To: design office
Subject: kick-off, pneumatic part-handling module

Our assembly-machine group needs a pneumatic linear handling module. It holds a metal part by its flat end, encloses it, releases it into the enclosure and moves the two apart again. Today an operator does this by hand. We will build 20 a year.

**The part:** up to 1 kg, 60 mm across and 80 mm long, with a flat end at least 45 mm across. The loader presses it on with up to 50 N. The machine must know that it is there.

**Motion:** 200 mm stroke at 200 mm/s, four cycles a minute, two shifts. If a part jams, the module must push 90 N along the part's axis, either way. If electric power fails, the gap must open.

**Fitting:**
- It hangs on the front of a crossbar 20 mm thick and 60 mm high, with two M8 threads 176 mm apart, 20 mm below its top edge.
- The part's axis is level, 124 mm above those threads and 35 mm behind the bar's front face.
- Guard posts need four M6 threads on 222 x 111 mm, centred between the bolts and 43.5 mm below them.
- The machine's lead clamp needs a level ledge beyond the held part, with two M4 threads 25 mm apart, bearing 50 N.

**Limits:** 580 mm long, 160 mm deep and 350 mm high, without the loose supply lines and leads. 6.5 kg at most, so that one fitter can hang it.

**Supplies:** filtered air at 6 bar; 24 V DC; three outputs and three inputs on three-pole M8 connections. Dry workshop, 10 to 40 °C. The machine guards the pinch point.

**Cost:** 2,500 euro a module, built and tested. We are a special-machine builder. There is no money for dedicated tooling, and we cannot finish precision bores or shafts ourselves.

# The design

**What moves, and where the drive goes**

Either the enclosure comes to the part or the part goes to the enclosure. If the holding side moves, its air hose and sensor lead flex four times a minute for two shifts. If the enclosure moves, it needs no hose or lead at all. So the seat stands still, and a square tube slides over the part.

A drive in line behind the tube is too long. Even with a tube only 90 mm long I count 22 mm for pad and upright, 202 mm gap, 90 mm tube, 20 mm for its mounting and 278 mm of cylinder. That is 612 mm against 580, before the clamp's ledge. I put the cylinder under the tube instead, with its rods pointing away from the seat, so that it closes by pulling. The tube then has to reach back over the cylinder to the rods' yoke, which makes it 220 mm long. The whole module is 522 mm long when open, ledge included.

The part's axis lies above and behind the bar's front face. An upright mounting plate therefore hangs on the bar, and a shelf on its top edge reaches back over the bar with 5 mm to spare. From the shelf's underside to the axis I have 99 mm: 10 shelf, 5 riser, 33 cylinder, 6 gap and 45 for half the tube. The 90 x 90 x 2 mm tube leaves 86 mm inside, so a 60 mm part drops 13 mm when it is released.

**Pushing 90 N from 67.5 mm below**

At 6 bar a 16 mm bore with an 8 mm rod pulls 0.6 × π/4 × (16² − 8²) = 90 N, with nothing left for friction. A 20 mm bore with a 10 mm rod pulls 141 N. I allow 25 N for friction, which leaves 116 N. On the opening side the full bore would give 188 N, so a regulator set to 4.5 bar brings it down to 141 N.

The offset is the harder problem. 90 N × 67.5 mm is 6.1 N·m on the guides, whose bushes sit 32 mm apart, so each pair carries 190 N. Plain bushes at a friction of 0.1 would add 38 N: 90 + 25 + 38 = 153 N, and the slide stalls. I choose ball bushes on two hardened 12 mm rods. With the slide fully out and 1 kg midway along the tube, the weights add about 3.3 N·m. That makes 9.4 N·m / 32 mm = 293 N plus some 26 N of weight on the front pair, or 160 N a bush against 510 N at rest. Both pairs sit at the front of the body, because the rods' ends then still reach 2 mm past the rear pair when fully out. Under the push the rods bend by 6,075 × 220² / (2 × 210,000 × 2,036) = 0.34 mm at the yoke.

We cannot hone or grind, and the cost aim rules out sending single sets away. The guided cylinder is bought complete, with bushes, seals, buffers and a magnetic piston. Its buffers end both strokes. The tube stops 2 mm short of the pad, since pressing on it would put 141 N × 67.5 mm = 9.5 N·m on the guides all the time. At 200 mm/s the laden slide brings (1.6 + 1) × 0.2² / 2 = 0.05 J to a buffer. I estimate that a buffer takes 0.4 J.

**Holding a part by one end**

Jaws would stand in the tube's way, so the seat uses vacuum. A 32 x 2 mm O-ring, stretched to 34.6 mm mean diameter, holds 0.07 N/mm² × π/4 × 34.6² = 66 N at −0.7 bar. With friction of 0.5 it bears 33 N against the part's 10 N. The longest part tips with 9.8 N × 40 mm = 0.39 N·m, and the ring starts to lift at 66 N × 17.3 mm / 2 = 0.57 N·m.

The part must be sensed from behind, and a metal pad would screen an inductive sensor. The pad is acetal, with a blind well that leaves 1.5 mm in front of the sensor. The sensor's face is 2.5 mm from the seat plane and its range is 4 mm. The round seat stands 2 mm proud, level with the closed tube's mouth, so a released part lies wholly inside.

The upright that carries the pad has a window for the cylinder. Its two legs are 8 x 10 mm. The loader's 50 N, 86 mm above the window's lower edge, stresses them to 4,300 / 267 = 16 MPa. The riser lifts the cylinder 2 mm clear of the upright's foot.

**Plate and bar stock, no tooling**

At 20 a year, even a 3,000 euro die would put 150 euro on each module of the first year. Everything we make is therefore milled from plate or block, or sawn from stock sections. The mass limit settles the metal: the mounting plate alone weighs 1.0 kg in aluminium and 3.0 kg in steel, which would take the module from 5.9 to 7.9 kg. The tube and the angle bracket are 6063-T6, and the other metal pieces are 6061-T6. All are anodised, and the acetal pad stays plain. Dowels place the shelf, cylinder, upright and carrier, and the second dowel of each pair sits in a slot.

**Air and wiring**

Three 10 mm wide valves lie flat along the mounting plate, stacked 30 mm deep. On end they would stand out 71 mm and bring the depth to at least 180 mm. The 5/2 valve has a spring that sends air to the opening side, so the gap opens when power fails. Throttles at both ports meter air in as well as out, which tames a start with empty chambers. One 3/2 valve feeds the ejector. The other sends a 3 bar pulse to blow the part off; its exhaust is plugged, or the ejector would draw air through it.

The height limit leaves 67 mm under the plate. The 8 mm suction hose uses about 34 mm of that to loop under the plate and rise behind the bar to the pad. Three coils, two cylinder switches and the part sensor fill the six M8 connections. No hose or lead goes to the slide, so there is no cable chain.

**Putting it together**

The shelf goes on the plate, then riser and cylinder. The pad, suction fitting, sensor and bracket are built onto the upright, which slides over the cylinder's rear end with the switch leads already through its window. Tube, end plate and carrier go onto the yoke as one unit. The rails are screwed to the shelf's edges next, then come the air gear and hoses. A set screw in the upright's edge locks the sensor, so it can be changed with the pad on.

**Check against the brief**

- Stroke: met, 200 mm. Speed: set by the throttles, to be tested. Four cycles a minute: met at that speed, as the strokes take 2 × 200 / 200 = 2 s of each 15 s.
- 90 N either way: met by calculation, with 116 N after the friction allowance; friction to be tested. A hard jam at the full 141 N puts (12.8 N·m / 32 mm + 26 N) / 2 = 213 N on a front bush and 141 × 86 / 267 = 45 MPa in the upright's legs, and both bear it: the bush takes 510 N, and 6061-T6 yields at about 240 MPa.
- Holding 1 kg: met by calculation; oily end faces to be tested.
- Knowing that the part is there: met by calculation, at most 2.9 mm from the sensor against an assured 0.81 × 4 = 3.2 mm; the margin is thin and to be tested.
- Release into the tube: to be tested.
- Loader's 50 N: met, 16 MPa in the upright's legs. Even tripled at the window's corners, that is 48 MPa in every cycle, against a fatigue strength of about 95 MPa.
- Ledge under 50 N: met, 50 × 64 / (27 × 4² / 6) = 44 MPa at its screws, where 6063-T6 yields at about 170 MPa.
- Size: met, 522 of 580 mm long, about 142 of 160 mm deep and 317 of 350 mm high with the suction hose.
- Mass: met on an estimate of 5.9 kg against 6.5 kg; weigh the first one.
- Crossbar, axis, guard posts and M8 connections: met, with bolt holes 176 mm apart, the axis 124 mm above them and 35 mm behind the bar's face, M6 threads on 222 x 111 mm centred 43.5 mm below them, and six plugs.
- Opening on power failure: met while there is air. If the air is dumped too, the slide stays put and is pushed by hand, as it has no brake. That case stays open: the machine group must say whether its dump valve keeps the air on when power fails. If not, the cylinder's supply needs a non-return valve and a reservoir.
- Two shifts at 10 to 40 °C: wear to be tested, and the bought units' temperature limits to be confirmed.
- Cost: not costed; prices of the bought units and our hours must be added up against the 2,500 euro before release. Buying the cylinder complete and working from stock without tooling serve it.

A power failure also ends the vacuum, so a part not yet enclosed drops 45 + 6 − 30 = 21 mm onto the cylinder. From a bare cylinder it could roll off onto someone's hand or foot, so the shelf carries a rail on each side, 150 mm long and 3 mm thick. The rails stand 2 mm outside the tube and 15 mm above the cylinder. They stop a 60 mm part 47 − √(30² − 15²) = 21 mm off centre, 16 mm short of the cylinder's edge. To climb them it would have to roll at √(4/3 × 9.81 × 0.015) = 0.44 m/s; whether a dropped part can bounce over is to be tested. Their tops are 6 mm below the held part, so the loader can bring it in from above or from the side.

Some weak spots remain. The gap closes with 141 N and relies on the machine's guard, which must be in place before the module runs. The tube passes only 3.7 mm above a switch lead, and a little less when laden, so the lead needs a flat clip on the cylinder, which isn't in the model yet. On a sudden start the part can slide about 0.2² / (2 × 0.3 × 9.81) = 7 mm toward the mouth, and so out of it, as it lies level with the mouth. The throttles must keep the start below 0.3 × 9.81 = 2.9 m/s², which is to be tested. One hose crosses the left M8 head and must be pushed aside to hang the module. The suction hose passes round the crossbar, so it can be plugged in only once the module hangs.

design.py (build123d, millimetres) builds the pieces and their assembly, and ends with product, the parts list, where each made piece names the folder of its shop programs. Its other words: bodies: what moves as one, the first standing still; joins: how the copies of a body hold; joints: a tree, each at 0 in the pose drawn; stops: copies that meet at the end of a range; cables: drawn only; order: each copy with the way it comes from, and how far; show: about six seconds of the product at work; stands: false if it is held, hung or bolted down; mounted: what a wall, door or bench holds; tube: a soft hose that may be pinched shut; part_of: the larger machine; in_place: wound, tied or threaded where it sits; carries: the load of its use; yearly: how many are made in a year; spec: the ratings, loads, sizes and flows of such a product; drives: what moves each axis; tools: tool points with their payload. Part 1 of 2:

FILE: design.py
"""Pneumatic linear handling module: a guided cylinder draws a square tube up to a pad, round the part that vacuum holds on its seat.
A pulse of air drops the part into the tube, which carries it away.

X runs along the rods toward the pad, Z is up, and the mounting plate faces -Y. It is drawn fully open.
"""
import math

from build123d import *


# ---------------------------------------------------------------- standard sizes
G18 = 9.728  # ISO 228 G1/8
PITCH = {2: 0.4, 3: 0.5, 4: 0.7, 5: 0.8, 6: 1, 8: 1, G18: 0.907}  # M8 is the fine thread of sensors and plugs
TAP_DRILL = {2: 1.6, 3: 2.5, 4: 3.3, 5: 4.2, 6: 5, 8: 7, G18: 8.8}
STUD = {5: 4, G18: 6}  # length of a fitting's thread
CLEARANCE = {2: 2.2, 3: 3.4, 4: 4.5, 5: 5.5, 6: 6.6, 8: 9}  # ISO 273
COUNTERBORE = {3: 6, 4: 8, 5: 9.5}  # for ISO 4762
COUNTERSINK = {2: 4.6, 4: 9.2, 8: 18}  # for ISO 10642
RUN_OUT = 3  # pitches of core hole under a blind thread
DOWEL, DOWEL_L, LONG_DOWEL_L, DOWEL_IN = 4, 12, 16, 6  # ISO 2338
DOWEL_DEPTH, DOWEL_DRILL, REAMER_GAP = 7, 3.8, 0.5
DOWEL_TIGHT, DOWEL_FREE = 3.98, 4.02  # reamed holes: pressed in one piece, sliding in the other
DOWEL_SLOT_W, DOWEL_SLOT_L = 4.04, 5.5  # the second dowel of a pair only clocks
LEAD_IN, EDGE = 0.5, 0.3

# ---------------------------------------------------------------- frame
WIDTH = 94  # shelf, upright and pad
FRONT = -WIDTH / 2
PLATE_L, PLATE_H, PLATE_R = 235, 137, 4
PLATE_T = 12
MACHINE_HOLES = [(PLATE_L / 2 + side * 88, 112) for side in (-1, 1)]  # ISO 10642 M8 into the machine
CORNER_HOLES = [(PLATE_L / 2 + i * 111, PLATE_H / 2 + k * 55.5) for i in (-1, 1) for k in (-1, 1)]
SHELF_L, SHELF_T = 225, 10
SHELF_TOP = PLATE_H + SHELF_T
SHELF_SCREW_Y = FRONT + PLATE_T / 2
SHELF_SCREW_X = [SHELF_L / 2 + i * 92.5 for i in (-1, 0, 1)]
SHELF_DOWEL_X = [45, 180]
SHELF_COUNTERBORE, SHELF_THREAD = 5.5, 13
RISER_L, RISER_W, RISER_T, RISER_X = 220, 50, 5, 4

# ---------------------------------------------------------------- guided cylinder
STROKE, GUIDE = 200, 12
BORE, ROD = 20, 10
PRESSURE = 0.6  # N/mm2
ROD_PLAY = 0.05  # between the finished rods and their fitted bushes
GUIDE_Y = [-26, 26]
BODY_X, BODY_L, BODY_W, BODY_H, BODY_R = 2, 268, 74, 33, 1
BODY_TOP = BODY_H / 2
AXIS_Z = SHELF_TOP + RISER_T + BODY_H / 2
GUIDE_BORE = 14
SLOT_Y, SLOT_D, SLOT_MOUTH, SLOT_Z = [-4, 4], 4.2, 3, 14.2  # round grooves for 4 mm switches
FIXING_Y, FIXING_X, FIXING_COUNTERBORE = [-13.5, 13.5], [24, 60, 203], 4.5
BODY_SCREWS = [(x, y) for x in FIXING_X[::2] for y in FIXING_Y]  # the middle pair stays empty
BODY_DOWELS = [(90, FIXING_Y[1]), (180, FIXING_Y[1])]
BUSH_OD, BUSH_L, SCRAPER_L = 19, 28, 4  # compact ball bushes, 510 N each at rest, behind steel-cased scrapers
BUSH_PITCH = 32
BUSH_SEAT = SCRAPER_L + BUSH_PITCH + BUSH_L
CAP_SEAT_D, CAP_SEAT_L = 22, 7.5
CLIP_X, CLIP_GROOVE, CLIP_SLOT = 1.8, 23, 1.1  # DIN 472 22 x 1
SEAL_LEAD_IN = 1.2  # at 20 degrees in front and 30 at the rear
PORT_X, PORT_Z, PORT_THREAD = 9, 11.5, 5  # M5 air ports
DUCT, RISING_DUCT = 2.8, TAP_DRILL[3]
FRONT_DUCT_Y, FRONT_DUCT_FLOOR, REAR_DUCT_Y, REAR_DUCT_FLOOR = -8.6, -1, -6, -2.5
PLUG_L, SPARE_PORT_THREAD = 3, 5.5  # the spare ports end at the cross duct, clear of the screw holes
OIL_PORT_X, OIL_PORT_Y, OIL_PORT_FLOOR = 11, 22, 6
COVER_T, COVER_X = 10, BODY_X + BODY_L
COVER_SCREWS = [(i * 14.5, k * 5.5) for i in (-1, 1) for k in (-1, 1)]
COVER_THREAD = 12
COVER_PORTS_Y = [-27, -16.5]  # plugged spare ports
SPIGOT_D, SPIGOT_L, SPIGOT_GROOVE_AT, SPIGOT_GROOVE_D = 19.93, 14, 5, 17.6
RING_CORD, RING_GROOVE = 1.5, 2  # static O-rings, squeezed 20%
OUTLET, VENT = 3, 3
CAP_D, CAP_FLANGE, CAP_NECK_D, CAP_L, CAP_BORE, CAP_GROOVE_D = 21.93, 4.5, 18, 19, 10.5, 19.6
CAP_X = BODY_X + CAP_SEAT_L - CAP_FLANGE
ROD_SEAL_AT, ROD_SEAL_OD, ROD_SEAL_GROOVE = 2, 14, 3.15
ROD_BUSH_OD, ROD_BUSH_L = 12, 10
PISTON_D, PISTON_L, PISTON_HUB_D, PISTON_HUB_L = 19.6, 30, 13, 2
MAGNET_AT, MAGNET_ID, MAGNET_OD, MAGNET_L = 4.5, 14, 19, 4
PISTON_SEAL_AT, PISTON_SEAL_ID, PISTON_SEAL_GROOVE = 11.5, 14.5, 2.65
WEAR_RING_AT, WEAR_RING_ID, WEAR_RING_L = 19, 17, 6
PISTON_SOCKET, PISTON_SCREW_AT = 6, 15
PISTON_RING_AT, PISTON_RING_D, PISTON_RING_GROOVE = 2.6, 11.5, 1.3  # seals round the rod
BUFFER_OD, BUFFER_T, BUFFER_GAP = 18, 3, 2  # 90 Shore A; its gap lets air behind a seated piston
PISTON_X = CAP_X + CAP_L + BUFFER_T - PISTON_HUB_L
YOKE_W, YOKE_H, YOKE_T, YOKE_BACK = 72, 29, 12, -200
YOKE_CORNER, YOKE_EDGE = 2, 1
YOKE_X = YOKE_BACK - YOKE_T
YOKE_SOCKET, YOKE_COUNTERBORE = 2, 5.5
YOKE_SCREWS = [(i * 30, k * 9.5) for i in (-1, 1) for k in (-1, 1)]
YOKE_DOWELS = [(-12.5, 0), (12.5, 0)]
ROD_X = YOKE_BACK - YOKE_SOCKET
ROD_L = PISTON_X + PISTON_SOCKET - ROD_X
GUIDE_L, ROD_THREAD, FLAT_L, FLAT_DEPTH = 270, 13, 5, 0.5
SWITCH_L, SWITCH_SCREW_AT = 31, 28  # the rear switch is set from behind the upright
SWITCH_X = [13, 13 + STROKE]

# ---------------------------------------------------------------- tube and pad
TUBE, TUBE_WALL, TUBE_L, TUBE_X, TUBE_R = 90, 2, 220, -209, 0.5
TUBE_Z = 236  # laden, the tube still clears the switch's lead on the cylinder by 3
TUBE_SCREW_X, TUBE_SCREW_Z, TUBE_THREAD = 3, [-31, 0, 31], 7
TUBE_SEAT, TUBE_SEAT_L, TUBE_SEAT_R = 86.8, 8.5, 3  # milled, as the inside of EN 12020-2 tube strays by 0.8
END_PLATE, END_PLATE_T = TUBE_SEAT - 0.1, 8
END_PLATE_SCREWS = [(i * 25, k * 25) for i in (-1, 1) for k in (-1, 1)]
CARRIER_T, CARRIER_H = 8, 117
CARRIER_X = TUBE_X - CARRIER_T
FOOT_T = YOKE_X - CARRIER_X
FOOT_PLAY = 0.5  # between the carrier's step and the yoke
UPRIGHT_T, CORNER_R = 10, 8
UPRIGHT_RELIEF = 0.3  # its foot stands clear of the mounting plate, so only the dowels set its height
UPRIGHT_H = TUBE_Z + WIDTH / 2 - PLATE_H
WINDOW_W, WINDOW_H, WINDOW_R = 78, 40, 3.5
WINDOW_Z = AXIS_Z + 1.5  # a loose switch and its lead pass over the cylinder
UPRIGHT_SCREW_Y = [-30, 30]
UPRIGHT_DOWEL_Y, UPRIGHT_THREAD = [-20, 20], 12
PAD_T, PAD_CHEEK, SEAT_D, SEAT_H = 12, 6, 42, 2  # the closed tube stops 2 short of the pad, which spares the guides 9.5 N m
PAD_SCREWS, PAD_COUNTERBORE = [(i * 30, k * 30) for i in (-1, 1) for k in (-1, 1)], 8
# At -0.7 bar the seat's ring holds a flat-ended part with 66 N, and by friction bears 33 N of weight
SEAT_RING, SEAT_CORD, DISH_D, DISH_DEPTH = 32, 2, 29, 0.5
SEAT_GROOVE_D, SEAT_GROOVE_W, SEAT_GROOVE_DEPTH = 32.6, 2.6, 1.6  # the ring is stretched onto the inner wall and stands 0.4 proud
SUCTION_Z, SENSOR_Z = (TUBE_Z + side * 9 for side in (-1, 1))
FITTING_HOLE, FITTING_SUNK = 16, 3  # the suction fitting is screwed into the pad and reaches through the upright
SENSOR_D, SENSOR_L, SENSOR_NECK = 8, 30, 4
SENSOR_HOLE, SENSOR_WELL = 8.5, 12  # blind: 1.5 of acetal seals the dish and shields the sensor's face
SENSOR_X = SHELF_L - SENSOR_WELL + PITCH[SENSOR_D] / 2  # screwed home and half a turn back, 2.5 from the part
LOCK_D, LOCK_L, LOCK_TIP, LOCK_TIP_OUT = 6, 10, 3, 1.6  # a nylon-tipped set screw locks the sensor from the upright's far edge
LOCK_ACCESS, LOCK_DEPTH = 32, 45
BRACKET_L, BRACKET_W, BRACKET_T, BRACKET_TOP = 70, 36, 4, 216
BRACKET_LEG, BRACKET_SCREW_Y, BRACKET_SCREW_DROP = 20, [-10, 10], 13
BRACKET_HOLES = [(39, 11.5), (64, 11.5)]
RAIL_X, RAIL_L, RAIL_T = 130, 150, 3  # between the closing hose and the suction hose
RAIL_H = AXIS_Z + BODY_TOP + 15 - PLATE_H  # keeps a dropped part on the cylinder, and ends 6 below a held one
RAIL_SCREW_X, RAIL_THREAD = [-60, 60], 12

# ---------------------------------------------------------------- air gear on the mounting plate
VALVE_X, VALVE_Z, VALVE_W, VALVE_H, VALVE_L = 9, 47, 10, 28, 47
VALVE_Y = [FRONT - (n + 0.5) * VALVE_W for n in range(3)]  # cylinder, blow-off and vacuum valve
PILOT_L, PILOT_H, COIL_END, COIL_FOOT, COIL_PLUG_Z = 14, 13, 71, 2, 13
VALVE_SCREWS = [(9.5, 21), (35.5, 21)]
TOP_PORTS, BOTTOM_PORT = [14.5, 27], 21
EXHAUST_PORTS = [9, 33]
HOLDER_X, HOLDER_Z, HOLDER_L, HOLDER_D, HOLDER_H = 123.5, 96, 16, 30, 37
HOLDER_SCREW_Z, HOLDER_THREAD, HOLDER_LOCK_Z = [19, 30], 10, 8
REGULATOR_X, REGULATOR_Z, REGULATOR_L, REGULATOR_W = 114, 87, 44, 15
REGULATOR_Y = [FRONT - (n + 0.5) * REGULATOR_W for n in range(2)]  # for the blow-off and for the opening stroke
REGULATOR_SCREW, KNOB_X = (3.5, 7), 35.5
STUB_D, STUB_L, STUB_HOLE, STUB_DEPTH = 8, 11, 8.3, 12  # blanked gauge port
EJECTOR_X, EJECTOR_Z, EJECTOR_L, EJECTOR_D, EJECTOR_H = 198, 19, 18, 27, 34
EJECTOR_SCREWS = [(3.5, 3.3), (EJECTOR_L - 3.5, EJECTOR_H - 3.3)]
NOZZLE_IN, BLOW_OFF_IN, EJECTOR_EXHAUST = (-13, 24), (-13, 8.5), (-22, 16)  # y and z on its left face
VACUUM_PORT = (11, -19)  # x and y underneath
COLLAR_H = 2.2
COLLAR_SLEEVE, INSERT, ORIFICE = 2.5, 6.5, 2.5
HOSE_GRIP = 0.1
PORT_RING, PORT_RING_DEPTH = 1, 0.75  # O-ring under each fitting's hexagon
HOSE_BORE = {4: 2.6, 6: 4}
FITTING_H, SHORT_FITTING_H, VACUUM_FITTING_H = 12, 7, 16
ELBOW_H, ELBOW_REACH, ELBOW_D = [16, 10, 9.5], 11.3, [9, 9, 9.8]
THROTTLE_H, THROTTLE_REACH, REAR_THROTTLE_TURN = 7, 13, 106
TEE_AT, TEE_LEAN, TEE_RUN, TEE_BRANCH, TEE_D = (333, -45, 58), 14, 20, 15, 11
REDUCER_AT, REDUCER_L = 34, 17
FORK_AT, FORK_RISE, FORK_L, FORK_D, FORK_PITCH = (146, -52.5, 37), 28, 24, 9, 9  # the Y connector
NUT_D, NUT_L, GRIP_L, PLUG_THREAD = 9.6, 8, 23, 4
END_PLUG_X, END_PLUG_Y = 490, [-72, -56, -88, -8, -40, -24]  # the leads' free ends
NIPPLE_D, NIPPLE_L, NIPPLE_AT = 12, 30, (470, 95)  # the supply hose's free end
LEAD, THIN_LEAD = 4.5, 2.2

UP = (Align.CENTER, Align.CENTER, Align.MIN)
DOWN = (Align.CENTER, Align.CENTER, Align.MAX)
PX, MX, PY, MY, PZ, MZ = (1, 0, 0), (-1, 0, 0), (0, 1, 0), (0, -1, 0), (0, 0, 1), (0, 0, -1)


def facing(point, way, x_dir=None):
    """The place at point whose z axis looks along way."""
    return Location(Plane(origin=point, z_dir=way, x_dir=x_dir or (PY if abs(way[0]) > 0.9 else PX)))


# ---------------------------------------------------------------- hole features; way is the face's outward normal
def drilled(points, way, d, depth):
    with Locations(*[facing(p, way) for p in points]):
        Cylinder(d / 2, depth, align=DOWN, mode=Mode.SUBTRACT)


def core_depth(size, depth):
    return depth + RUN_OUT * PITCH[size]


def tapped(points, way, size, depth, through=False):
    drilled(points, way, size, depth)
    if not through:
        drilled(points, way, TAP_DRILL[size], core_depth(size, depth))


def dowel_holes(points, way, d):
    drilled(points, way, d, DOWEL_DEPTH)
    drilled(points, way, DOWEL_DRILL, DOWEL_DEPTH + REAMER_GAP)


def dowel_slot(point, way, depth):
    with BuildSketch(Plane(facing(point, way))) as slot:
        SlotOverall(DOWEL_SLOT_L, DOWEL_SLOT_W)
    extrude(slot.sketch, amount=-depth, mode=Mode.SUBTRACT)


def counterbored(points, way, size, sunk, depth):
    drilled(points, way, CLEARANCE[size], depth)
    drilled(points, way, COUNTERBORE[size], sunk)


def countersunk(points, way, size, depth):
    drilled(points, way, CLEARANCE[size], depth)
    coned(points, way, CLEARANCE[size], (COUNTERSINK[size] - CLEARANCE[size]) / 2)


def coned(points, way, d, depth, angle=45):
    with Locations(*[facing(p, way) for p in points]):
        Cone(d / 2, d / 2 + depth * math.tan(math.radians(angle)), depth, align=DOWN, mode=Mode.SUBTRACT)


def grooved(at, width, inner, outer):
    """A ring-shaped groove about z."""
    with BuildSketch(Plane.XZ) as section:
        with Locations((inner / 2, at)):
            Rectangle((outer - inner) / 2, width, align=Align.MIN)
    revolve(section.sketch, Axis.Z, mode=Mode.SUBTRACT)


def turned(profile):
    """A solid of revolution about z through (diameter, z) points."""
    with BuildPart() as part:
        with BuildSketch(Plane.XZ):
            Polygon(*[(d / 2, z) for d, z in profile], align=None)
        revolve(axis=Axis.Z)
    return part.part


# ---------------------------------------------------------------- frame
PLATE_M3 = [*[(VALVE_X + x, VALVE_Z + z) for x, z in VALVE_SCREWS],
            (REGULATOR_X + REGULATOR_SCREW[0], REGULATOR_Z + REGULATOR_SCREW[1]),
            *[(EJECTOR_X + x, EJECTOR_Z + z) for x, z in EJECTOR_SCREWS]]
PLATE_M4 = [(HOLDER_X + HOLDER_L / 2, HOLDER_Z + z) for z in HOLDER_SCREW_Z]


def make_mounting_plate():
    with BuildPart() as plate:
        Box(PLATE_L, PLATE_T, PLATE_H, align=Align.MIN)
        fillet(plate.edges().filter_by(Axis.Y).group_by(Axis.Z)[0], PLATE_R)
        countersunk([(x, 0, z) for x, z in MACHINE_HOLES], MY, 8, PLATE_T)
        tapped([(x, 0, z) for x, z in CORNER_HOLES], MY, 6, PLATE_T, through=True)
        tapped([(x, 0, z) for x, z in PLATE_M3], MY, 3, PLATE_T, through=True)
        countersunk([(x, PLATE_T, z) for x, z in PLATE_M4], PY, 4, PLATE_T)
        tapped([(x, PLATE_T / 2, PLATE_H) for x in SHELF_SCREW_X], PZ, 5, SHELF_THREAD)
        dowel_holes([(x, PLATE_T / 2, PLATE_H) for x in SHELF_DOWEL_X], PZ, DOWEL_TIGHT)
    return plate.part


def make_shelf():
    with BuildPart() as shelf:
        Box(SHELF_L, WIDTH, SHELF_T, align=(Align.MIN, Align.CENTER, Align.MIN))
        counterbored([(x, SHELF_SCREW_Y, SHELF_T) for x in SHELF_SCREW_X], PZ, 5, SHELF_COUNTERBORE, SHELF_T)
        dowel_holes([(SHELF_DOWEL_X[0], SHELF_SCREW_Y, 0)], MZ, DOWEL_FREE)
        dowel_slot((SHELF_DOWEL_X[1], SHELF_SCREW_Y, 0), MZ, DOWEL_DEPTH)
        tapped([(BODY_X + x, y, SHELF_T) for x, y in BODY_SCREWS], PZ, 4, SHELF_T, through=True)
        drilled([(BODY_X + x, y, SHELF_T) for x, y in BODY_DOWELS], PZ, DOWEL_TIGHT, SHELF_T)
        tapped([(SHELF_L, y, SHELF_T / 2) for y in UPRIGHT_SCREW_Y], PX, 5, UPRIGHT_THREAD)
        dowel_holes([(SHELF_L, y, SHELF_T / 2) for y in UPRIGHT_DOWEL_Y], PX, DOWEL_TIGHT)
        for side in (-1, 1):
            tapped([(RAIL_X + x, side * WIDTH / 2, SHELF_T / 2) for x in RAIL_SCREW_X], (0, side, 0), 4, RAIL_THREAD)
    return shelf.part


RISER_HOLES = [(BODY_X - RISER_X + x, y) for x, y in BODY_SCREWS + BODY_DOWELS]


def make_riser():
    with BuildPart() as riser:
        Box(RISER_L, RISER_W, RISER_T, align=(Align.MIN, Align.CENTER, Align.MIN))
        drilled([(x, y, RISER_T) for x, y in RISER_HOLES], PZ, CLEARANCE[4], RISER_T)
    return riser.part


def make_rail():
    with BuildPart() as rail:
        Box(RAIL_L, RAIL_T, RAIL_H, align=(Align.CENTER, Align.MAX, Align.MIN))
        fillet(rail.edges().filter_by(Axis.Y).group_by(Axis.Z)[-1], CORNER_R)
        countersunk([(x, -RAIL_T, SHELF_T / 2) for x in RAIL_SCREW_X], MY, 4, RAIL_T)
    return rail.part


LOCK_MOUTH = (UPRIGHT_T / 2, WIDTH / 2, SENSOR_Z - PLATE_H)


def make_upright():
    with BuildPart() as upright:
        with BuildSketch(Plane.YZ) as outline:
            with Locations((0, UPRIGHT_RELIEF)):
                Rectangle(WIDTH, UPRIGHT_H - UPRIGHT_RELIEF, align=(Align.CENTER, Align.MIN))
            fillet(outline.vertices().group_by(Axis.Y)[-1], CORNER_R)
            with Locations((0, WINDOW_Z - PLATE_H)):
                RectangleRounded(WINDOW_W, WINDOW_H, WINDOW_R, mode=Mode.SUBTRACT)
        extrude(amount=UPRIGHT_T)
        drilled([(0, y, SHELF_T / 2) for y in UPRIGHT_SCREW_Y], MX, CLEARANCE[5], UPRIGHT_T)
        drilled([(0, UPRIGHT_DOWEL_Y[0], SHELF_T / 2)], MX, DOWEL_FREE, UPRIGHT_T)
        dowel_slot((0, UPRIGHT_DOWEL_Y[1], SHELF_T / 2), MX, DOWEL_DEPTH)
        tapped([(0, y, TUBE_Z - PLATE_H + z) for y, z in PAD_SCREWS], MX, 4, UPRIGHT_T, through=True)
        tapped([(0, y, BRACKET_TOP - BRACKET_SCREW_DROP - PLATE_H) for y in BRACKET_SCREW_Y], MX, 4, UPRIGHT_T, through=True)
        tapped([(0, 0, SENSOR_Z - PLATE_H)], MX, SENSOR_D, UPRIGHT_T, through=True)
        drilled([LOCK_MOUTH], PY, CLEARANCE[LOCK_D], LOCK_ACCESS)
        tapped([LOCK_MOUTH], PY, LOCK_D, LOCK_DEPTH, through=True)
        drilled([(0, 0, SUCTION_Z - PLATE_H)], MX, FITTING_HOLE, UPRIGHT_T)
        coned([(0, 0, SUCTION_Z - PLATE_H)], MX, FITTING_HOLE, LEAD_IN)
    return upright.part


SEAT_X = -PAD_T - SEAT_H


def make_pad():
    with BuildPart() as pad:
        with BuildSketch(Plane.YZ) as outline:
            with Locations((0, WIDTH / 2)):
                Rectangle(WIDTH, WIDTH + PAD_CHEEK, align=(Align.CENTER, Align.MAX))
            fillet(outline.vertices().group_by(Axis.Y)[-1], CORNER_R)
            with Locations((0, WINDOW_Z - TUBE_Z)):
                RectangleRounded(WINDOW_W, WINDOW_H, WINDOW_R, mode=Mode.SUBTRACT)  # its cheeks straddle the cylinder
        extrude(amount=-PAD_T)
        with BuildSketch(Plane.YZ.offset(-PAD_T)):
            Circle(SEAT_D / 2)
        extrude(amount=-SEAT_H)
        with BuildSketch(Plane.YZ.offset(SEAT_X)):
            Circle(SEAT_GROOVE_D / 2 + SEAT_GROOVE_W)
            Circle(SEAT_GROOVE_D / 2, mode=Mode.SUBTRACT)
        extrude(amount=SEAT_GROOVE_DEPTH, mode=Mode.SUBTRACT)
        drilled([(SEAT_X, 0, 0)], MX, DISH_D, DISH_DEPTH)
        counterbored([(-PAD_T, y, z) for y, z in PAD_SCREWS], MX, 4, PAD_COUNTERBORE, PAD_T)
        drilled([(0, 0, SENSOR_Z - TUBE_Z)], PX, SENSOR_HOLE, SENSOR_WELL)
        drilled([(0, 0, SUCTION_Z - TUBE_Z)], PX, FITTING_HOLE, FITTING_SUNK)
        tapped([(0, 0, SUCTION_Z - TUBE_Z)], PX, G18, PAD_T + SEAT_H, through=True)
    return pad.part


def make_flat_bracket():
    with BuildPart() as bracket:
        with BuildSketch(Plane.XZ):
            Rectangle(BRACKET_L, BRACKET_T, align=Align.MIN)
            Rectangle(BRACKET_T, BRACKET_LEG, align=Align.MIN)
        extrude(amount=BRACKET_W / 2, both=True)
        drilled([(0, y, BRACKET_SCREW_DROP) for y in BRACKET_SCREW_Y], MX, CLEARANCE[4], BRACKET_T)
        tapped([(x, y, 0) for x, y in BRACKET_HOLES], MZ, 4, BRACKET_T, through=True)
    return bracket.part


def make_regulator_holder():
    with BuildPart() as holder:
        Box(HOLDER_L, HOLDER_D, HOLDER_H, align=(Align.CENTER, Align.MAX, Align.MIN))
        drilled([(0, y - FRONT, 0) for y in REGULATOR_Y], MZ, STUB_HOLE, STUB_DEPTH)
        tapped([(0, 0, z) for z in HOLDER_SCREW_Z], PY, 4, HOLDER_THREAD)
        tapped([(0, -HOLDER_D, HOLDER_LOCK_Z)], MY, 3, REGULATOR_W / 3)
    return holder.part


# ---------------------------------------------------------------- bought: guided cylinder
OIL_PORT = (OIL_PORT_X, OIL_PORT_Y, BODY_TOP)
FRONT_PORT, REAR_PORT = (PORT_X, -BODY_W / 2, PORT_Z), (COVER_T / 2, -BODY_W / 2, PORT_Z)


def make_cylinder_body():
    with BuildPart() as body:
        with BuildSketch(Plane.YZ):
            RectangleRounded(BODY_W, BODY_H, BODY_R)
            Circle(BORE / 2, mode=Mode.SUBTRACT)
            with Locations(*[(y, 0) for y in GUIDE_Y]):
                Circle(GUIDE_BORE / 2, mode=Mode.SUBTRACT)
            with Locations(*[(y, SLOT_Z) for y in SLOT_Y]):
                Circle(SLOT_D / 2, mode=Mode.SUBTRACT)
                Rectangle(SLOT_MOUTH, SLOT_D, align=(Align.CENTER, Align.MIN), mode=Mode.SUBTRACT)
        extrude(amount=BODY_L)
        guides = [(0, y, 0) for y in GUIDE_Y]
        drilled(guides, MX, BUSH_OD, BUSH_SEAT)
        coned(guides, MX, BUSH_OD, LEAD_IN)
        drilled([(0, 0, 0)], MX, CAP_SEAT_D, CAP_SEAT_L)
        coned([(0, 0, 0)], MX, CAP_SEAT_D, LEAD_IN)
        drilled([(CLIP_X, 0, 0)], MX, CLIP_GROOVE, CLIP_SLOT)
        coned([(CLIP_X + CLIP_SLOT, 0, 0)], MX, CAP_SEAT_D, SEAL_LEAD_IN, 20)
        coned([(BODY_L, 0, 0)], PX, BORE, SEAL_LEAD_IN, 30)
        tapped([(BODY_L, y, z) for y, z in COVER_SCREWS], PX, 4, COVER_THREAD)
        counterbored([(x, y, BODY_TOP) for x in FIXING_X for y in FIXING_Y], PZ, 4, FIXING_COUNTERBORE, BODY_H)
        dowel_holes([(*BODY_DOWELS[0], -BODY_TOP)], MZ, DOWEL_FREE)
        dowel_slot((*BODY_DOWELS[1], -BODY_TOP), MZ, DOWEL_DEPTH)
        # the front port's air passes over the guide bore and drops into the chamber behind the cap's flange
        drilled([FRONT_PORT], MY, 5, PORT_THREAD)
        drilled([FRONT_PORT], MY, DUCT, BODY_W / 2 + FRONT_DUCT_Y)
        drilled([(PORT_X, FRONT_DUCT_Y, BODY_TOP)], PZ, RISING_DUCT, BODY_TOP - FRONT_DUCT_FLOOR)
        tapped([(PORT_X, FRONT_DUCT_Y, BODY_TOP)], PZ, 3, PLUG_L + 1, through=True)
        drilled([OIL_PORT], PZ, RISING_DUCT, BODY_TOP - OIL_PORT_FLOOR)
        tapped([OIL_PORT], PZ, 3, PLUG_L + 1, through=True)
    return body.part


def make_end_cover():
    with BuildPart() as cover:
        with BuildSketch(Plane.YZ):
            RectangleRounded(BODY_W, BODY_H, BODY_R)
        extrude(amount=COVER_T)
        with BuildSketch(Plane.YZ):
            Circle(SPIGOT_D / 2)
        extrude(amount=-SPIGOT_L)
        chamfer(cover.faces().sort_by(Axis.X)[0].edges(), LEAD_IN)
        with BuildSketch(Plane.YZ.offset(-SPIGOT_GROOVE_AT)):
            Circle(BORE / 2 + 1)
            Circle(SPIGOT_GROOVE_D / 2, mode=Mode.SUBTRACT)
        extrude(amount=-RING_GROOVE, mode=Mode.SUBTRACT)
        countersunk([(COVER_T, y, z) for y, z in COVER_SCREWS], PX, 4, COVER_T)
        drilled([(COVER_T, y, 0) for y in GUIDE_Y], PX, VENT, COVER_T)
        # the rear port's air goes across, down, and forward through the spigot
        middle = COVER_T / 2
        drilled([REAR_PORT], MY, 5, PORT_THREAD)
        drilled([REAR_PORT], MY, DUCT, BODY_W / 2 + REAR_DUCT_Y)
        drilled([(middle, REAR_DUCT_Y, BODY_TOP)], PZ, RISING_DUCT, BODY_TOP - REAR_DUCT_FLOOR)
        drilled([(-SPIGOT_L, REAR_DUCT_Y, 0)], MX, OUTLET, SPIGOT_L + middle)
        tapped([(middle, REAR_DUCT_Y, BODY_TOP)], PZ, 3, PLUG_L + 1, through=True)
        tapped([(middle, y, BODY_TOP) for y in COVER_PORTS_Y], PZ, 3, SPARE_PORT_THREAD)
    return cover.part


def make_front_cap():
    with BuildPart() as cap:
        Cylinder(CAP_D / 2, CAP_FLANGE, align=UP)
        Cylinder(CAP_NECK_D / 2, CAP_L, align=UP)
        chamfer(cap.edges().filter_by(GeomType.CIRCLE).filter_by(lambda e: e.radius > BORE / 2 or e.arc_center.Z > CAP_L - 1), EDGE)
        grooved((CAP_FLANGE - RING_GROOVE) / 2, RING_GROOVE, CAP_GROOVE_D, CAP_SEAT_D)
        drilled([(0, 0, CAP_L)], PZ, CAP_BORE, CAP_L)
        drilled([(0, 0, CAP_L)], PZ, ROD_BUSH_OD, ROD_BUSH_L)
        coned([(0, 0, CAP_L)], PZ, ROD_BUSH_OD, EDGE)
        grooved(ROD_SEAL_AT, ROD_SEAL_GROOVE, ROD, ROD_SEAL_OD)
    return cap.part


PISTON_GROOVES = [(MAGNET_AT, MAGNET_L, MAGNET_ID), (PISTON_SEAL_AT, PISTON_SEAL_GROOVE, PISTON_SEAL_ID), (WEAR_RING_AT, WEAR_RING_L, WEAR_RING_ID)]


def make_piston():
    with BuildPart() as piston:
        with Locations((0, 0, PISTON_HUB_L)):
            Cylinder(PISTON_D / 2, PISTON_L - 2 * PISTON_HUB_L, align=UP)
        chamfer(piston.edges().filter_by(GeomType.CIRCLE), EDGE)
        Cylinder(PISTON_HUB_D / 2, PISTON_L, align=UP)
        for at, width, root in PISTON_GROOVES:
            grooved(at, width, root, BORE)
        drilled([(0, 0, 0)], MZ, ROD, PISTON_SOCKET)
        grooved(PISTON_RING_AT, PISTON_RING_GROOVE, ROD / 2, PISTON_RING_D)
        counterbored([(0, 0, PISTON_L)], PZ, 5, PISTON_L - PISTON_SCREW_AT, PISTON_L)
    return piston.part


def spanner_flats(d, at):
    with Locations((0, 0, at)):
        with PolarLocations(d / 2 - FLAT_DEPTH, 2):
            Box(d, d, FLAT_L, align=(Align.MIN, Align.CENTER, Align.MIN), mode=Mode.SUBTRACT)


def make_piston_rod():
    with BuildPart() as rod:
        Cylinder((ROD - ROD_PLAY) / 2, ROD_L, align=UP)
        chamfer(rod.edges().filter_by(GeomType.CIRCLE), LEAD_IN)
        tapped([(0, 0, 0)], MZ, 5, ROD_THREAD)
        tapped([(0, 0, ROD_L)], PZ, 5, ROD_THREAD)
        spanner_flats(ROD, YOKE_SOCKET)
    return rod.part


def make_guide_rod():
    with BuildPart() as rod:
        Cylinder((GUIDE - ROD_PLAY) / 2, GUIDE_L, align=UP)
        chamfer(rod.edges().filter_by(GeomType.CIRCLE), LEAD_IN)
        tapped([(0, 0, 0)], MZ, 5, ROD_THREAD)
        spanner_flats(GUIDE, GUIDE_L - FLAT_L)
    return rod.part


def make_buffer():
    with BuildPart() as buffer:
        with BuildSketch():
            Circle(BUFFER_OD / 2)
            Circle(PISTON_HUB_D / 2, mode=Mode.SUBTRACT)
            Rectangle(BUFFER_OD, BUFFER_GAP, align=(Align.MIN, Align.CENTER), mode=Mode.SUBTRACT)
        extrude(amount=BUFFER_T)
    return buffer.part


def make_yoke():
    with BuildPart() as yoke:
        Box(YOKE_T, YOKE_W, YOKE_H, align=(Align.MIN, Align.CENTER, Align.CENTER))
        chamfer(yoke.edges().filter_by(Axis.X), YOKE_CORNER)
        chamfer(yoke.faces().sort_by(Axis.X)[-1].edges(), YOKE_EDGE)
        counterbored([(0, y, 0) for y in (0, *GUIDE_Y)], MX, 5, YOKE_COUNTERBORE, YOKE_T)
        drilled([(YOKE_T, 0, 0)], PX, ROD, YOKE_SOCKET)
        drilled([(YOKE_T, y, 0) for y in GUIDE_Y], PX, GUIDE, YOKE_SOCKET)
        tapped([(0, y, z) for y, z in YOKE_SCREWS], MX, 4, YOKE_T, through=True)
        drilled([(0, y, z) for y, z in YOKE_DOWELS], MX, DOWEL_TIGHT, YOKE_T)
    return yoke.part


# ---------------------------------------------------------------- tube
def make_carrier():
    with BuildPart() as carrier:
        with Locations((0, 0, -YOKE_H / 2)):
            Box(CARRIER_T, YOKE_W, CARRIER_H, align=(Align.MIN, Align.CENTER, Align.MIN))
        with Locations((FOOT_T, 0, 0)):
            Box(CARRIER_T, 2 * YOKE_W, YOKE_H + 2 * FOOT_PLAY, align=(Align.MIN, Align.CENTER, Align.CENTER), mode=Mode.SUBTRACT)
        countersunk([(0, y, z) for y, z in YOKE_SCREWS], MX, 4, CARRIER_T)
        countersunk([(0, y, TUBE_Z - AXIS_Z + z) for y, z in END_PLATE_SCREWS], MX, 4, CARRIER_T)
        drilled([(0, *YOKE_DOWELS[0])], MX, DOWEL_FREE, CARRIER_T)
        dowel_slot((0, *YOKE_DOWELS[1]), MX, CARRIER_T)
    return carrier.part


def make_end_plate():
    with BuildPart() as plate:
        with BuildSketch(Plane.YZ):
            RectangleRounded(END_PLATE, END_PLATE, TUBE_SEAT_R)
        extrude(amount=END_PLATE_T)
        chamfer(plate.faces().sort_by(Axis.X)[-1].edges(), LEAD_IN)
        tapped([(0, y, z) for y, z in END_PLATE_SCREWS], MX, 4, END_PLATE_T, through=True)
        for side in (-1, 1):
            tapped([(TUBE_SCREW_X, side * END_PLATE / 2, z) for z in TUBE_SCREW_Z], (0, side, 0), 2, TUBE_THREAD)
    return plate.part


def make_tube():
    with BuildPart() as tube:
        with BuildSketch(Plane.YZ):
            RectangleRounded(TUBE, TUBE, TUBE_R)
            Rectangle(TUBE - 2 * TUBE_WALL, TUBE - 2 * TUBE_WALL, mode=Mode.SUBTRACT)
        extrude(amount=TUBE_L)
        with BuildSketch(Plane.YZ):
            RectangleRounded(TUBE_SEAT, TUBE_SEAT, TUBE_SEAT_R)
        extrude(amount=TUBE_SEAT_L, mode=Mode.SUBTRACT)
        for side in (-1, 1):
            countersunk([(TUBE_SCREW_X, side * TUBE / 2, z) for z in TUBE_SCREW_Z], (0, side, 0), 2, TUBE_WALL)
    return tube.part


# ---------------------------------------------------------------- bought: fasteners
def socket_cut(across, depth, top):
    with BuildSketch(Plane.XY.offset(top)) as hexagon:
        RegularPolygon(across / 2, 6, major_radius=False)
    extrude(hexagon.sketch, amount=-depth, mode=Mode.SUBTRACT)


def hexagon(across, height, at=0):
    with BuildSketch(Plane.XY.offset(at)) as flats:
        RegularPolygon(across / 2, 6, major_radius=False)
    extrude(flats.sketch, amount=height)


def shank(d, length, tip):
    with BuildPart() as part:
        Cylinder(d / 2, length, align=DOWN)
        chamfer(part.faces().sort_by(Axis.Z)[0].edges(), tip)
    return part.part


def make_cap_screw(d, length):
    head, key = {3: (5.5, 2.5), 4: (7, 3), 5: (8.5, 4)}[d]
    with BuildPart() as screw:
        Cylinder(head / 2, d, align=UP)
        chamfer(screw.faces().sort_by(Axis.Z)[-1].edges(), d / 12)
        add(shank(d, length, 0.12 * d))
        socket_cut(key, 0.55 * d, d)
    return screw.part


def make_countersunk_screw(d, length):
    with BuildPart() as screw:
        Cone(d / 2, 1.12 * d, 0.62 * d, align=DOWN)
        add(shank(d, length, 0.1 * d))
        socket_cut({2: 1.3, 4: 2.5}[d], 0.44 * d, 0)
    return screw.part


def make_set_screw(d, length):
    with BuildPart() as screw:
        add(shank(d, length, 0.12 * d))
        socket_cut({2: 0.9, 3: 1.5}[d], 0.39 * d, 0)
    return screw.part


def make_dowel(length):
    with BuildPart() as dowel:
        Cylinder(DOWEL / 2, length, align=UP)
        chamfer(dowel.edges().filter_by(GeomType.CIRCLE), DOWEL / 10)
    return dowel.part


def make_lock_screw():
    with BuildPart() as screw:
        with Locations((0, 0, LOCK_TIP_OUT)):
            Cylinder(LOCK_D / 2, LOCK_L - LOCK_TIP_OUT, align=UP)
        chamfer(screw.edges().filter_by(GeomType.CIRCLE), LOCK_D / 10)
        drilled([(0, 0, 0)], MZ, LOCK_TIP, LOCK_TIP)
        socket_cut(3, 3.5, LOCK_L)
    return screw.part


def make_lock_tip():
    with BuildPart() as tip:
        Cylinder(LOCK_TIP / 2, LOCK_TIP, align=UP)
        chamfer(tip.faces().sort_by(Axis.Z)[0].edges(), 0.24)
    return tip.part


def make_circlip():
    thick, lug, width, hole, gap, outer = 1, 4.2, 2.5, 2, 5.1, CLIP_GROOVE / 2
    reach, across = outer - lug + hole, gap / 2 + hole
    turn = math.asin(across / reach)
    with BuildPart() as ring:
        with BuildSketch() as flat:
            Circle(outer + width)
            with Locations((0, -0.2 * width)):
                Circle(outer - 0.8 * width, mode=Mode.SUBTRACT)
            with Locations(Location((0, 0, 0), (0, 0, math.degrees(turn)))):
                with Locations((-gap / 4, -outer)):
                    Rectangle(2 * hole + gap / 2, 2 * lug)
            mirror(about=Plane.YZ)
            Circle(outer, mode=Mode.INTERSECT)
            Rectangle(gap, 2 * outer, align=(Align.CENTER, Align.MAX), mode=Mode.SUBTRACT)
            fillet(flat.vertices(), 0.2 * width)
            with Locations(*[(side * across, -reach * math.cos(turn)) for side in (-1, 1)]):
                Circle(hole / 2, mode=Mode.SUBTRACT)
        extrude(amount=thick)
    return ring.part


# ---------------------------------------------------------------- bought: bushes and seals
def make_bush(bore, outside, length, edge):
    with BuildPart() as bush:
        with BuildSketch():
            Circle(outside / 2)
            Circle(bore / 2, mode=Mode.SUBTRACT)
        extrude(amount=length)
        chamfer(bush.edges().filter_by(GeomType.CIRCLE), edge)
    return bush.part


def make_o_ring(bore, cord):
    with BuildPart() as ring:
        Torus((bore + cord) / 2, cord / 2)
    return ring.part


def make_split_ring(bore, outside, length):
    with BuildPart() as ring:
        add(make_bush(bore, outside, length, EDGE))
        Box(outside, 1, length, align=(Align.MIN, Align.CENTER, Align.MIN), mode=Mode.SUBTRACT)
    return ring.part


def make_piston_seal():
    """A waisted ring with a round crown, which stands 0.35 into the bore before fitting."""
    root, crown, half = PISTON_SEAL_ID / 2, BORE / 2 + 0.35, 1.1
    with BuildPart() as seal:
        with BuildSketch(Plane.XZ):
            with BuildLine():
                Polyline((crown - 0.6, half), (root + 1.2, 0.7), (root, half), (root, -half), (root + 1.2, -0.7), (crown - 0.6, -half))
                ThreePointArc((crown - 0.6, -half), (crown, 0), (crown - 0.6, half))
            make_face()
        revolve(axis=Axis.Z)
    return seal.part


def make_rod_seal():
    """Wiper lip at z = 0, pressure lips at the other end."""
    return turned([(ROD - 0.3, 0), (ROD + 1.2, 0.5), (ROD + 1.6, 0), (ROD_SEAL_OD, 0), (ROD_SEAL_OD + 0.3, 2.6), (ROD_SEAL_OD - 1, 2.9),
                   (ROD + 2, 1.7), (ROD + 1, 2.9), (ROD - 0.4, 2.6), (ROD + 0.5, 1.1)])


def make_scraper():
    """A nitrile lip in a steel case, as pressed into its seat."""
    return turned([(GUIDE - 0.3, -1), (GUIDE + 1, -1), (GUIDE + 3, 0), (BUSH_OD, 0), (BUSH_OD, SCRAPER_L - 0.4), (BUSH_OD - 0.8, SCRAPER_L),
                   (GUIDE + 1, SCRAPER_L), (GUIDE + 1, 0.6)])


# ---------------------------------------------------------------- bought: air gear
def tube_socket(point, way, tube):
    """The seat that grips a hose, and room for the sleeve of its release collar."""
    drilled([point], way, tube - HOSE_GRIP, INSERT)
    drilled([point], way, tube + 2, COLLAR_SLEEVE)
    drilled([Vector(point) - Vector(way) * (COLLAR_SLEEVE - 1)], way, tube + 2.7, 1.8)


def sealed_stud(thread):
    """A fitting's thread, and the recess for its O-ring."""
    add(shank(thread, STUD[thread], 0.4))
    grooved(0, PORT_RING_DEPTH, thread, thread + 2.5 * PORT_RING)


def make_collar(tube):
    flange = {4: 8.5, 6: 9.8, 8: 14}[tube]
    return turned([(tube + 0.2, -COLLAR_SLEEVE), (tube + 2, -COLLAR_SLEEVE), (tube + 2.6, 1 - COLLAR_SLEEVE), (tube + 2, 1 - COLLAR_SLEEVE), (tube + 2, 0.8),
                   (flange, 0.8), (flange, COLLAR_H - 0.4), (flange - 0.8, COLLAR_H), (tube + 0.2, COLLAR_H)])


def make_straight_fitting(height, tube=4, thread=5, across=8.5):
    with BuildPart() as fitting:
        Cylinder(across / 2 - 0.1, height, align=UP)
        chamfer(fitting.faces().sort_by(Axis.Z)[-1].edges(), 0.4)
        hexagon(across, height / 2)
        sealed_stud(thread)
        drilled([(0, 0, height)], PZ, tube - 1.5, height + STUD[thread])
        tube_socket((0, 0, height), PZ, tube)
    return fitting.part


def make_elbow_stud():
    with BuildPart() as stud:
        hexagon(8, 3)
        Cylinder(2.25, 6, align=UP)
        sealed_stud(5)
        drilled([(0, 0, 6)], PZ, ORIFICE, 6 + PORT_THREAD)
    return stud.part


def make_elbow_body(tube, height, d):
    with BuildPart() as body:
        with Locations((0, 0, 3)):
            Cylinder(d / 2 - 0.3, height - 3, align=UP)
        with Locations(facing((-d / 2, 0, height), PX)):
            Cylinder(d / 2, ELBOW_REACH + d / 2, align=UP)
        fillet(body.faces().sort_by(Axis.X)[0].edges(), 0.2)
        drilled([(0, 0, 3)], MZ, 4.5, 3)
        drilled([(0, 0, 3)], MZ, ORIFICE, height - 3)
        drilled([(ELBOW_REACH, 0, height)], PX, ORIFICE, ELBOW_REACH + 1)
        tube_socket((ELBOW_REACH, 0, height), PX, tube)
    return body.part


def make_throttle_stud():
    """Hollow bolt with the needle's slotted screw in its head."""
    with BuildPart() as stud:
        add(turned([(0, 0), (8, 0), (8, 2), (5, 2), (5, THROTTLE_H - 1.5), (4, THROTTLE_H - 1.5), (4, THROTTLE_H + 1.5), (5, THROTTLE_H + 1.5),
                    (5, 12), (4, 12), (4, 19), (0, 19)]))
        hexagon(8, 5, at=12)
        sealed_stud(5)
        drilled([(0, 0, 1 - PORT_THREAD)], MZ, ORIFICE, THROTTLE_H + PORT_THREAD)
        drilled([(3, 0, THROTTLE_H)], PX, 2, 6)
        with Locations((0, 0, 19)):
            Box(5, 0.8, 3, mode=Mode.SUBTRACT)
    return stud.part


def make_throttle_ring():
    with BuildPart() as ring:
        with Locations((0, 0, 2)):
            Cylinder(4.8, 10, align=UP)
        with Locations(facing((0, 0, THROTTLE_H), PX)):
            Cylinder(4.5, THROTTLE_REACH, align=UP)
        chamfer(ring.faces().sort_by(Axis.X)[-1].edges(), 0.4)
        drilled([(0, 0, 12)], PZ, 5, 10)
        drilled([(THROTTLE_REACH, 0, THROTTLE_H)], PX, ORIFICE, THROTTLE_REACH)
        tube_socket((THROTTLE_REACH, 0, THROTTLE_H), PX, 4)
    return ring.part


def make_silencer(height):
    with BuildPart() as silencer:
        Cylinder(3.7, height, align=UP)
        fillet(silencer.faces().sort_by(Axis.Z)[-1].edges(), 1)
        hexagon(8, height / 2)
        add(shank(5, PORT_THREAD - 1, 0.4))
        drilled([(0, 0, 1 - PORT_THREAD)], MZ, ORIFICE, PORT_THREAD)
    return silencer.part


def make_blanking_plug(height):
    with BuildPart() as plug:
        Cylinder(3.7, height, align=UP)
        chamfer(plug.faces().sort_by(Axis.Z)[-1].edges(), 0.4)
        hexagon(8, height - 0.5)
        sealed_stud(5)
    return plug.part


def valve_ports(ways):
    """x of the ports on top and underneath.

    5/2: work ports 4 (closes) and 2 (opens) on top; supply 1 underneath, between exhausts 5 and 3.
    3/2: exhaust 3 and supply 1 on top; outlet 2 underneath, between them.
    """
    return TOP_PORTS, [BOTTOM_PORT, *EXHAUST_PORTS] if ways == 5 else [BOTTOM_PORT]


def make_valve_body(ways):
    top, bottom = valve_ports(ways)
    with BuildPart() as valve:
        with BuildSketch(Plane.XZ):
            Rectangle(VALVE_L, VALVE_H, align=Align.MIN)
            with Locations((VALVE_L, VALVE_H)):
                Rectangle(PILOT_L, PILOT_H, align=(Align.MIN, Align.MAX))
        extrude(amount=VALVE_W / 2, both=True)
        chamfer(valve.edges().filter_by(Axis.Z).group_by(Axis.X)[0], 0.8)
        for x in (5, VALVE_L - 5):  # seams of the end cap and the pilot housing
            with Locations((x, -VALVE_W / 2, VALVE_H / 2), (x, VALVE_W / 2, VALVE_H / 2)):
                Box(0.4, 0.6, VALVE_H, mode=Mode.SUBTRACT)
        drilled([(x, 0, VALVE_H) for x in top], PZ, 5, PORT_THREAD)
        drilled([(x, 0, 0) for x in bottom], MZ, 5, PORT_THREAD)
        counterbored([(x, -VALVE_W / 2, z) for x, z in VALVE_SCREWS], MY, 3, 3, VALVE_W)
        drilled([(VALVE_L + PILOT_L / 2, 0, VALVE_H)], PZ, 4.5, 2)  # manual override
    return valve.part


def plug_pins(x, z):
    """The threaded M8 spigot that a cable socket screws on, looking along +x."""
    with Locations(facing((x, 0, z), PX)):
        Cylinder(SENSOR_D / 2, PLUG_THREAD, align=UP)
    drilled([(x + PLUG_THREAD, 0, z)], PX, 5.6, PLUG_THREAD - 1)


def make_valve_coil():
    with BuildPart() as coil:
        with BuildSketch(Plane.XZ):
            Polygon((VALVE_L, COIL_FOOT), (COIL_END - 2, COIL_FOOT), (COIL_END, COIL_FOOT + 2), (COIL_END, VALVE_H), (VALVE_L + PILOT_L, VALVE_H),
                    (VALVE_L + PILOT_L, VALVE_H - PILOT_H), (VALVE_L, VALVE_H - PILOT_H), align=None)
        extrude(amount=VALVE_W / 2 - 0.1, both=True)
        plug_pins(COIL_END, COIL_PLUG_Z)
        drilled([(COIL_END - 4, 0, VALVE_H)], PZ, 2.5, 0.6)  # its lamp
    return coil.part


STUB_X = HOLDER_X + HOLDER_L / 2 - REGULATOR_X
REGULATOR_TOP = HOLDER_Z - REGULATOR_Z


def make_regulator_body():
    with BuildPart() as body:
        with BuildSketch(Plane.YZ) as section:
            with Locations((0, REGULATOR_TOP)):
                Rectangle(REGULATOR_W, REGULATOR_W, align=(Align.CENTER, Align.MAX))
            fillet(section.vertices().group_by(Axis.Y)[0], 4)
        extrude(amount=REGULATOR_L)
        with Locations(facing((REGULATOR_SCREW[0] + 0.4, 0, REGULATOR_SCREW[1]), MY)):
            Cylinder(3.9, REGULATOR_W)
        with Locations((STUB_X, 0, REGULATOR_TOP)):
            Cylinder(STUB_D / 2, STUB_L, align=UP)
        chamfer(body.faces().sort_by(Axis.Z)[-1].edges(), LEAD_IN)
        counterbored([(REGULATOR_SCREW[0], -REGULATOR_W / 2, REGULATOR_SCREW[1])], MY, 3, 3, REGULATOR_W)
        drilled([(KNOB_X, 0, REGULATOR_TOP)], PZ, SENSOR_D, PLUG_THREAD)
        drilled([(0, 0, 0)], MX, ORIFICE, REGULATOR_L)
        tube_socket((0, 0, 0), MX, 4)
        tube_socket((REGULATOR_L, 0, 0), PX, 4)
    return body.part


def make_regulator_adjuster():
    """Spring housing, lock nut and knurled screw."""
    with BuildPart() as adjuster:
        add(turned([(0, -PLUG_THREAD), (SENSOR_D, -PLUG_THREAD), (SENSOR_D, 0), (12, 0), (12, 9), (6, 9), (6, 15), (11, 15), (11, 20), (9.5, 21), (0, 21)]))
        hexagon(11, 3, at=9)
        with PolarLocations(5.7, 18):
            with Locations((0, 0, 15)):
                Cylinder(0.6, 6, align=UP, mode=Mode.SUBTRACT)
    return adjuster.part


def make_ejector():
    with BuildPart() as block:
        Box(EJECTOR_L, EJECTOR_D, EJECTOR_H, align=(Align.MIN, Align.MAX, Align.MIN))
        chamfer(block.edges().filter_by(Axis.Z), 0.4)
        drilled([(0, y, z) for y, z in (NOZZLE_IN, BLOW_OFF_IN, EJECTOR_EXHAUST)], MX, 5, PORT_THREAD)
        drilled([(*VACUUM_PORT, 0)], MZ, G18, STUD[G18] + 1)
        drilled([(x, 0, z) for x, z in EJECTOR_SCREWS], PY, CLEARANCE[3], EJECTOR_D)
    return block.part


def make_tee():
    with BuildPart() as tee:
        Cylinder(TEE_D / 2, 2 * TEE_RUN)
        with Locations(facing((0, 0, 0), MX)):
            Cylinder(TEE_D / 2 - 0.1, TEE_BRANCH, align=UP)
        with BuildSketch(Plane.XZ):  # two fixing eyes
            with Locations((-7, -7), (-7, 7)):
                Circle(3.5)
                Circle(1.6, mode=Mode.SUBTRACT)
        extrude(amount=4, both=True)
        drilled([(0, 0, TEE_RUN)], PZ, 4.5, 2 * TEE_RUN)
        drilled([(-TEE_BRANCH, 0, 0)], MX, 4.4, TEE_BRANCH)
        for point, way in (((0, 0, TEE_RUN), PZ), ((0, 0, -TEE_RUN), MZ), ((-TEE_BRANCH, 0, 0), MX)):
            tube_socket(point, way, 6)
    return tee.part


def make_reducer():
    with BuildPart() as reducer:
        add(turned([(ORIFICE, 0), (10.5, 0), (10.5, 8), (9, 10), (9, REDUCER_L), (ORIFICE, REDUCER_L)]))
        tube_socket((0, 0, 0), MZ, 6)
        tube_socket((0, 0, REDUCER_L), PZ, 4)
    return reducer.part


FORK_LEGS = [(side * FORK_PITCH / 2, 0, FORK_L) for side in (-1, 1)]


def make_y_connector():
    """One socket at z = 0 and two side by side at the other end."""
    with BuildPart() as fork:
        Cylinder(FORK_D / 2 - 0.2, FORK_L / 3, align=UP)
        with BuildSketch(Plane.XY.offset(FORK_L / 3)):
            SlotCenterToCenter(FORK_PITCH, FORK_D)
        extrude(amount=2 * FORK_L / 3)
        with BuildSketch(Plane.XY.offset(FORK_L / 2)):
            SlotCenterToCenter(FORK_PITCH, ORIFICE)
        extrude(amount=ORIFICE, mode=Mode.SUBTRACT)
        for point, way in (((0, 0, 0), MZ), *[(leg, PZ) for leg in FORK_LEGS]):
            drilled([point], way, ORIFICE, FORK_L / 2)
            tube_socket(point, way, 4)
    return fork.part


def make_nipple():
    """The plug of a DN 5 quick coupling, with a cap nut for the hose."""
    with BuildPart() as nipple:
        add(turned([(5, 0), (6.5, 0), (7.4, 1), (7.4, 4), (9.4, 5), (9.4, 7), (7.4, 8), (7.4, 10), (9.4, 11), (9.4, 15), (NIPPLE_D, 15), (NIPPLE_D, NIPPLE_L - 1),
                    (NIPPLE_D - 2, NIPPLE_L), (HOSE_BORE[6], NIPPLE_L), (HOSE_BORE[6], 15), (5, 15)]))
        knurl(NIPPLE_D, NIPPLE_L - 9, 7)
    return nipple.part


# ---------------------------------------------------------------- bought: sensors and plugs
def make_switch():
    with BuildPart() as switch:
        with BuildSketch(Plane.YZ):
            Circle(SLOT_D / 2 - 0.03)
            Rectangle(SLOT_MOUTH - 0.2, BODY_TOP - SLOT_Z, align=(Align.CENTER, Align.MIN))
        extrude(amount=SWITCH_L)
        drilled([(SWITCH_SCREW_AT, 0, SLOT_D)], PZ, 2, 2 * SLOT_D)
    return switch.part


def make_part_sensor():
    with BuildPart() as sensor:
        with Locations(facing((0, 0, 0), PX)):
            Cylinder(SENSOR_D / 2, SENSOR_L, align=UP)
            Cylinder(3.2, SENSOR_L + SENSOR_NECK, align=UP)
        chamfer(sensor.faces().sort_by(Axis.X)[0].edges(), 0.4)
        plug_pins(SENSOR_L + SENSOR_NECK, 0)
    return sensor.part


def knurl(d, start, length):
    with PolarLocations(d / 2 + 0.2, 16):
        with Locations((0, 0, start)):
            Cylinder(0.45, length, align=UP, mode=Mode.SUBTRACT)

def make_socket_nut():
    with BuildPart() as nut:
        add(turned([(SENSOR_D, 0), (NUT_D, 0), (NUT_D, NUT_L), (5.5, NUT_L), (5.5, PLUG_THREAD + 1), (SENSOR_D, PLUG_THREAD + 1)]))
        knurl(NUT_D, 2, NUT_L - 3)
    return nut.part


def make_plug_nut():
    with BuildPart() as nut:
        add(turned([(5.6, 0), (SENSOR_D, 0), (SENSOR_D, PLUG_THREAD), (NUT_D, PLUG_THREAD), (NUT_D, NUT_L), (5.5, NUT_L), (5.5, PLUG_THREAD), (5.6, PLUG_THREAD)]))
        knurl(NUT_D, PLUG_THREAD + 0.5, NUT_L - PLUG_THREAD - 1)
    return nut.part


def make_grip(nose):
    """The moulded body of an M8 socket or plug, with its ribbed bend guard; its contact carrier starts at nose."""
    end = NUT_L + GRIP_L
    with BuildPart() as grip:
        add(turned([(0, nose), (5.5, nose), (5.5, NUT_L), (9, NUT_L), (9, NUT_L + 13), (7.6, NUT_L + 15), (6.8, end), (0, end)]))
        for rib in range(3):
            grooved(end - 2 - 2 * rib, 0.8, 6, 9)
    return grip.part


def make_tag():
    with BuildPart() as tag:
        with BuildSketch(Plane.YZ):
            RectangleRounded(7, 7, 2.5)
        extrude(amount=8)
        with Locations((-1, -4, -1)):
            Box(22, 2, 5, align=(Align.MIN, Align.CENTER, Align.CENTER))
        drilled([(8, 0, 0)], PX, LEAD, 8)
    return tag.part


# ---------------------------------------------------------------- places
def on_axis(x, y=0):
    return facing((x, y, AXIS_Z), PX)


def mouth(place, out=COLLAR_H):
    """Where a hose or lead leaves a collar or grip that stands at place, and its direction."""
    point = (place * Location((0, 0, out))).position
    return tuple(point), tuple((point - place.position).normalized())


VALVES = [Location((VALVE_X, y, VALVE_Z)) for y in VALVE_Y]
ELBOWS = [valve * Location((TOP_PORTS[1], 0, VALVE_H)) for valve in VALVES]
ELBOW_MOUTHS = [elbow * facing((ELBOW_REACH, 0, h), PX) for elbow, h in zip(ELBOWS, ELBOW_H)]
VALVE_TOPS = [valve * Location((TOP_PORTS[0], 0, VALVE_H)) for valve in VALVES]
COIL_SOCKETS = [valve * facing((COIL_END, 0, COIL_PLUG_Z), PX) for valve in VALVES]
REGULATORS = [Location((REGULATOR_X, y, REGULATOR_Z)) for y in REGULATOR_Y]
REGULATOR_ENDS = [facing((REGULATOR_L, 0, 0), PX), facing((0, 0, 0), MX)]
BLOW_OFF_INLET, BLOW_OFF_OUTLET = (REGULATORS[0] * end for end in REGULATOR_ENDS)
OPENING_OUTLET, OPENING_INLET = (REGULATORS[1] * end for end in REGULATOR_ENDS)
EJECTOR = Location((EJECTOR_X, FRONT, EJECTOR_Z))
FITTINGS = [*[valve * facing((BOTTOM_PORT, 0, 0), MZ) for valve in VALVES], *[EJECTOR * facing((0, *port), MX) for port in (BLOW_OFF_IN, NOZZLE_IN)]]
FITTING_MOUTHS = [fitting * Location((0, 0, FITTING_H)) for fitting in FITTINGS]
CLOSING_MOUTH = VALVE_TOPS[0] * Location((0, 0, SHORT_FITTING_H))
VACUUM_FITTINGS = [EJECTOR * facing((*VACUUM_PORT, 0), MZ), facing((SHELF_L - FITTING_SUNK, 0, SUCTION_Z), PX)]
VACUUM_MOUTHS = [fitting * Location((0, 0, VACUUM_FITTING_H)) for fitting in VACUUM_FITTINGS]
BODY, COVER = Location((BODY_X, 0, AXIS_Z)), Location((COVER_X, 0, AXIS_Z))
THROTTLES = [BODY * facing(FRONT_PORT, MY), COVER * facing(REAR_PORT, MY) * Rot(0, 0, -REAR_THROTTLE_TURN)]
THROTTLE_MOUTHS = [throttle * facing((THROTTLE_REACH, 0, THROTTLE_H), PX) for throttle in THROTTLES]
TEE = Location(TEE_AT, (0, TEE_LEAN, 0))
TEE_MOUTHS = [TEE * facing((0, 0, TEE_RUN), PZ), TEE * facing((0, 0, -TEE_RUN), MZ), TEE * facing((-TEE_BRANCH, 0, 0), MX)]
REDUCER = TEE * facing((REDUCER_L / 2 - REDUCER_AT, 0, 0), MX)
REDUCER_MOUTHS = [REDUCER * facing((0, 0, 0), MZ), REDUCER * Location((0, 0, REDUCER_L))]
FORK = Location(FORK_AT, (0, 90 - FORK_RISE, 0))
FORK_MOUTHS = [FORK * facing((0, 0, 0), MZ), *[FORK * Location(leg) for leg in FORK_LEGS]]  # stem, upper leg, lower leg
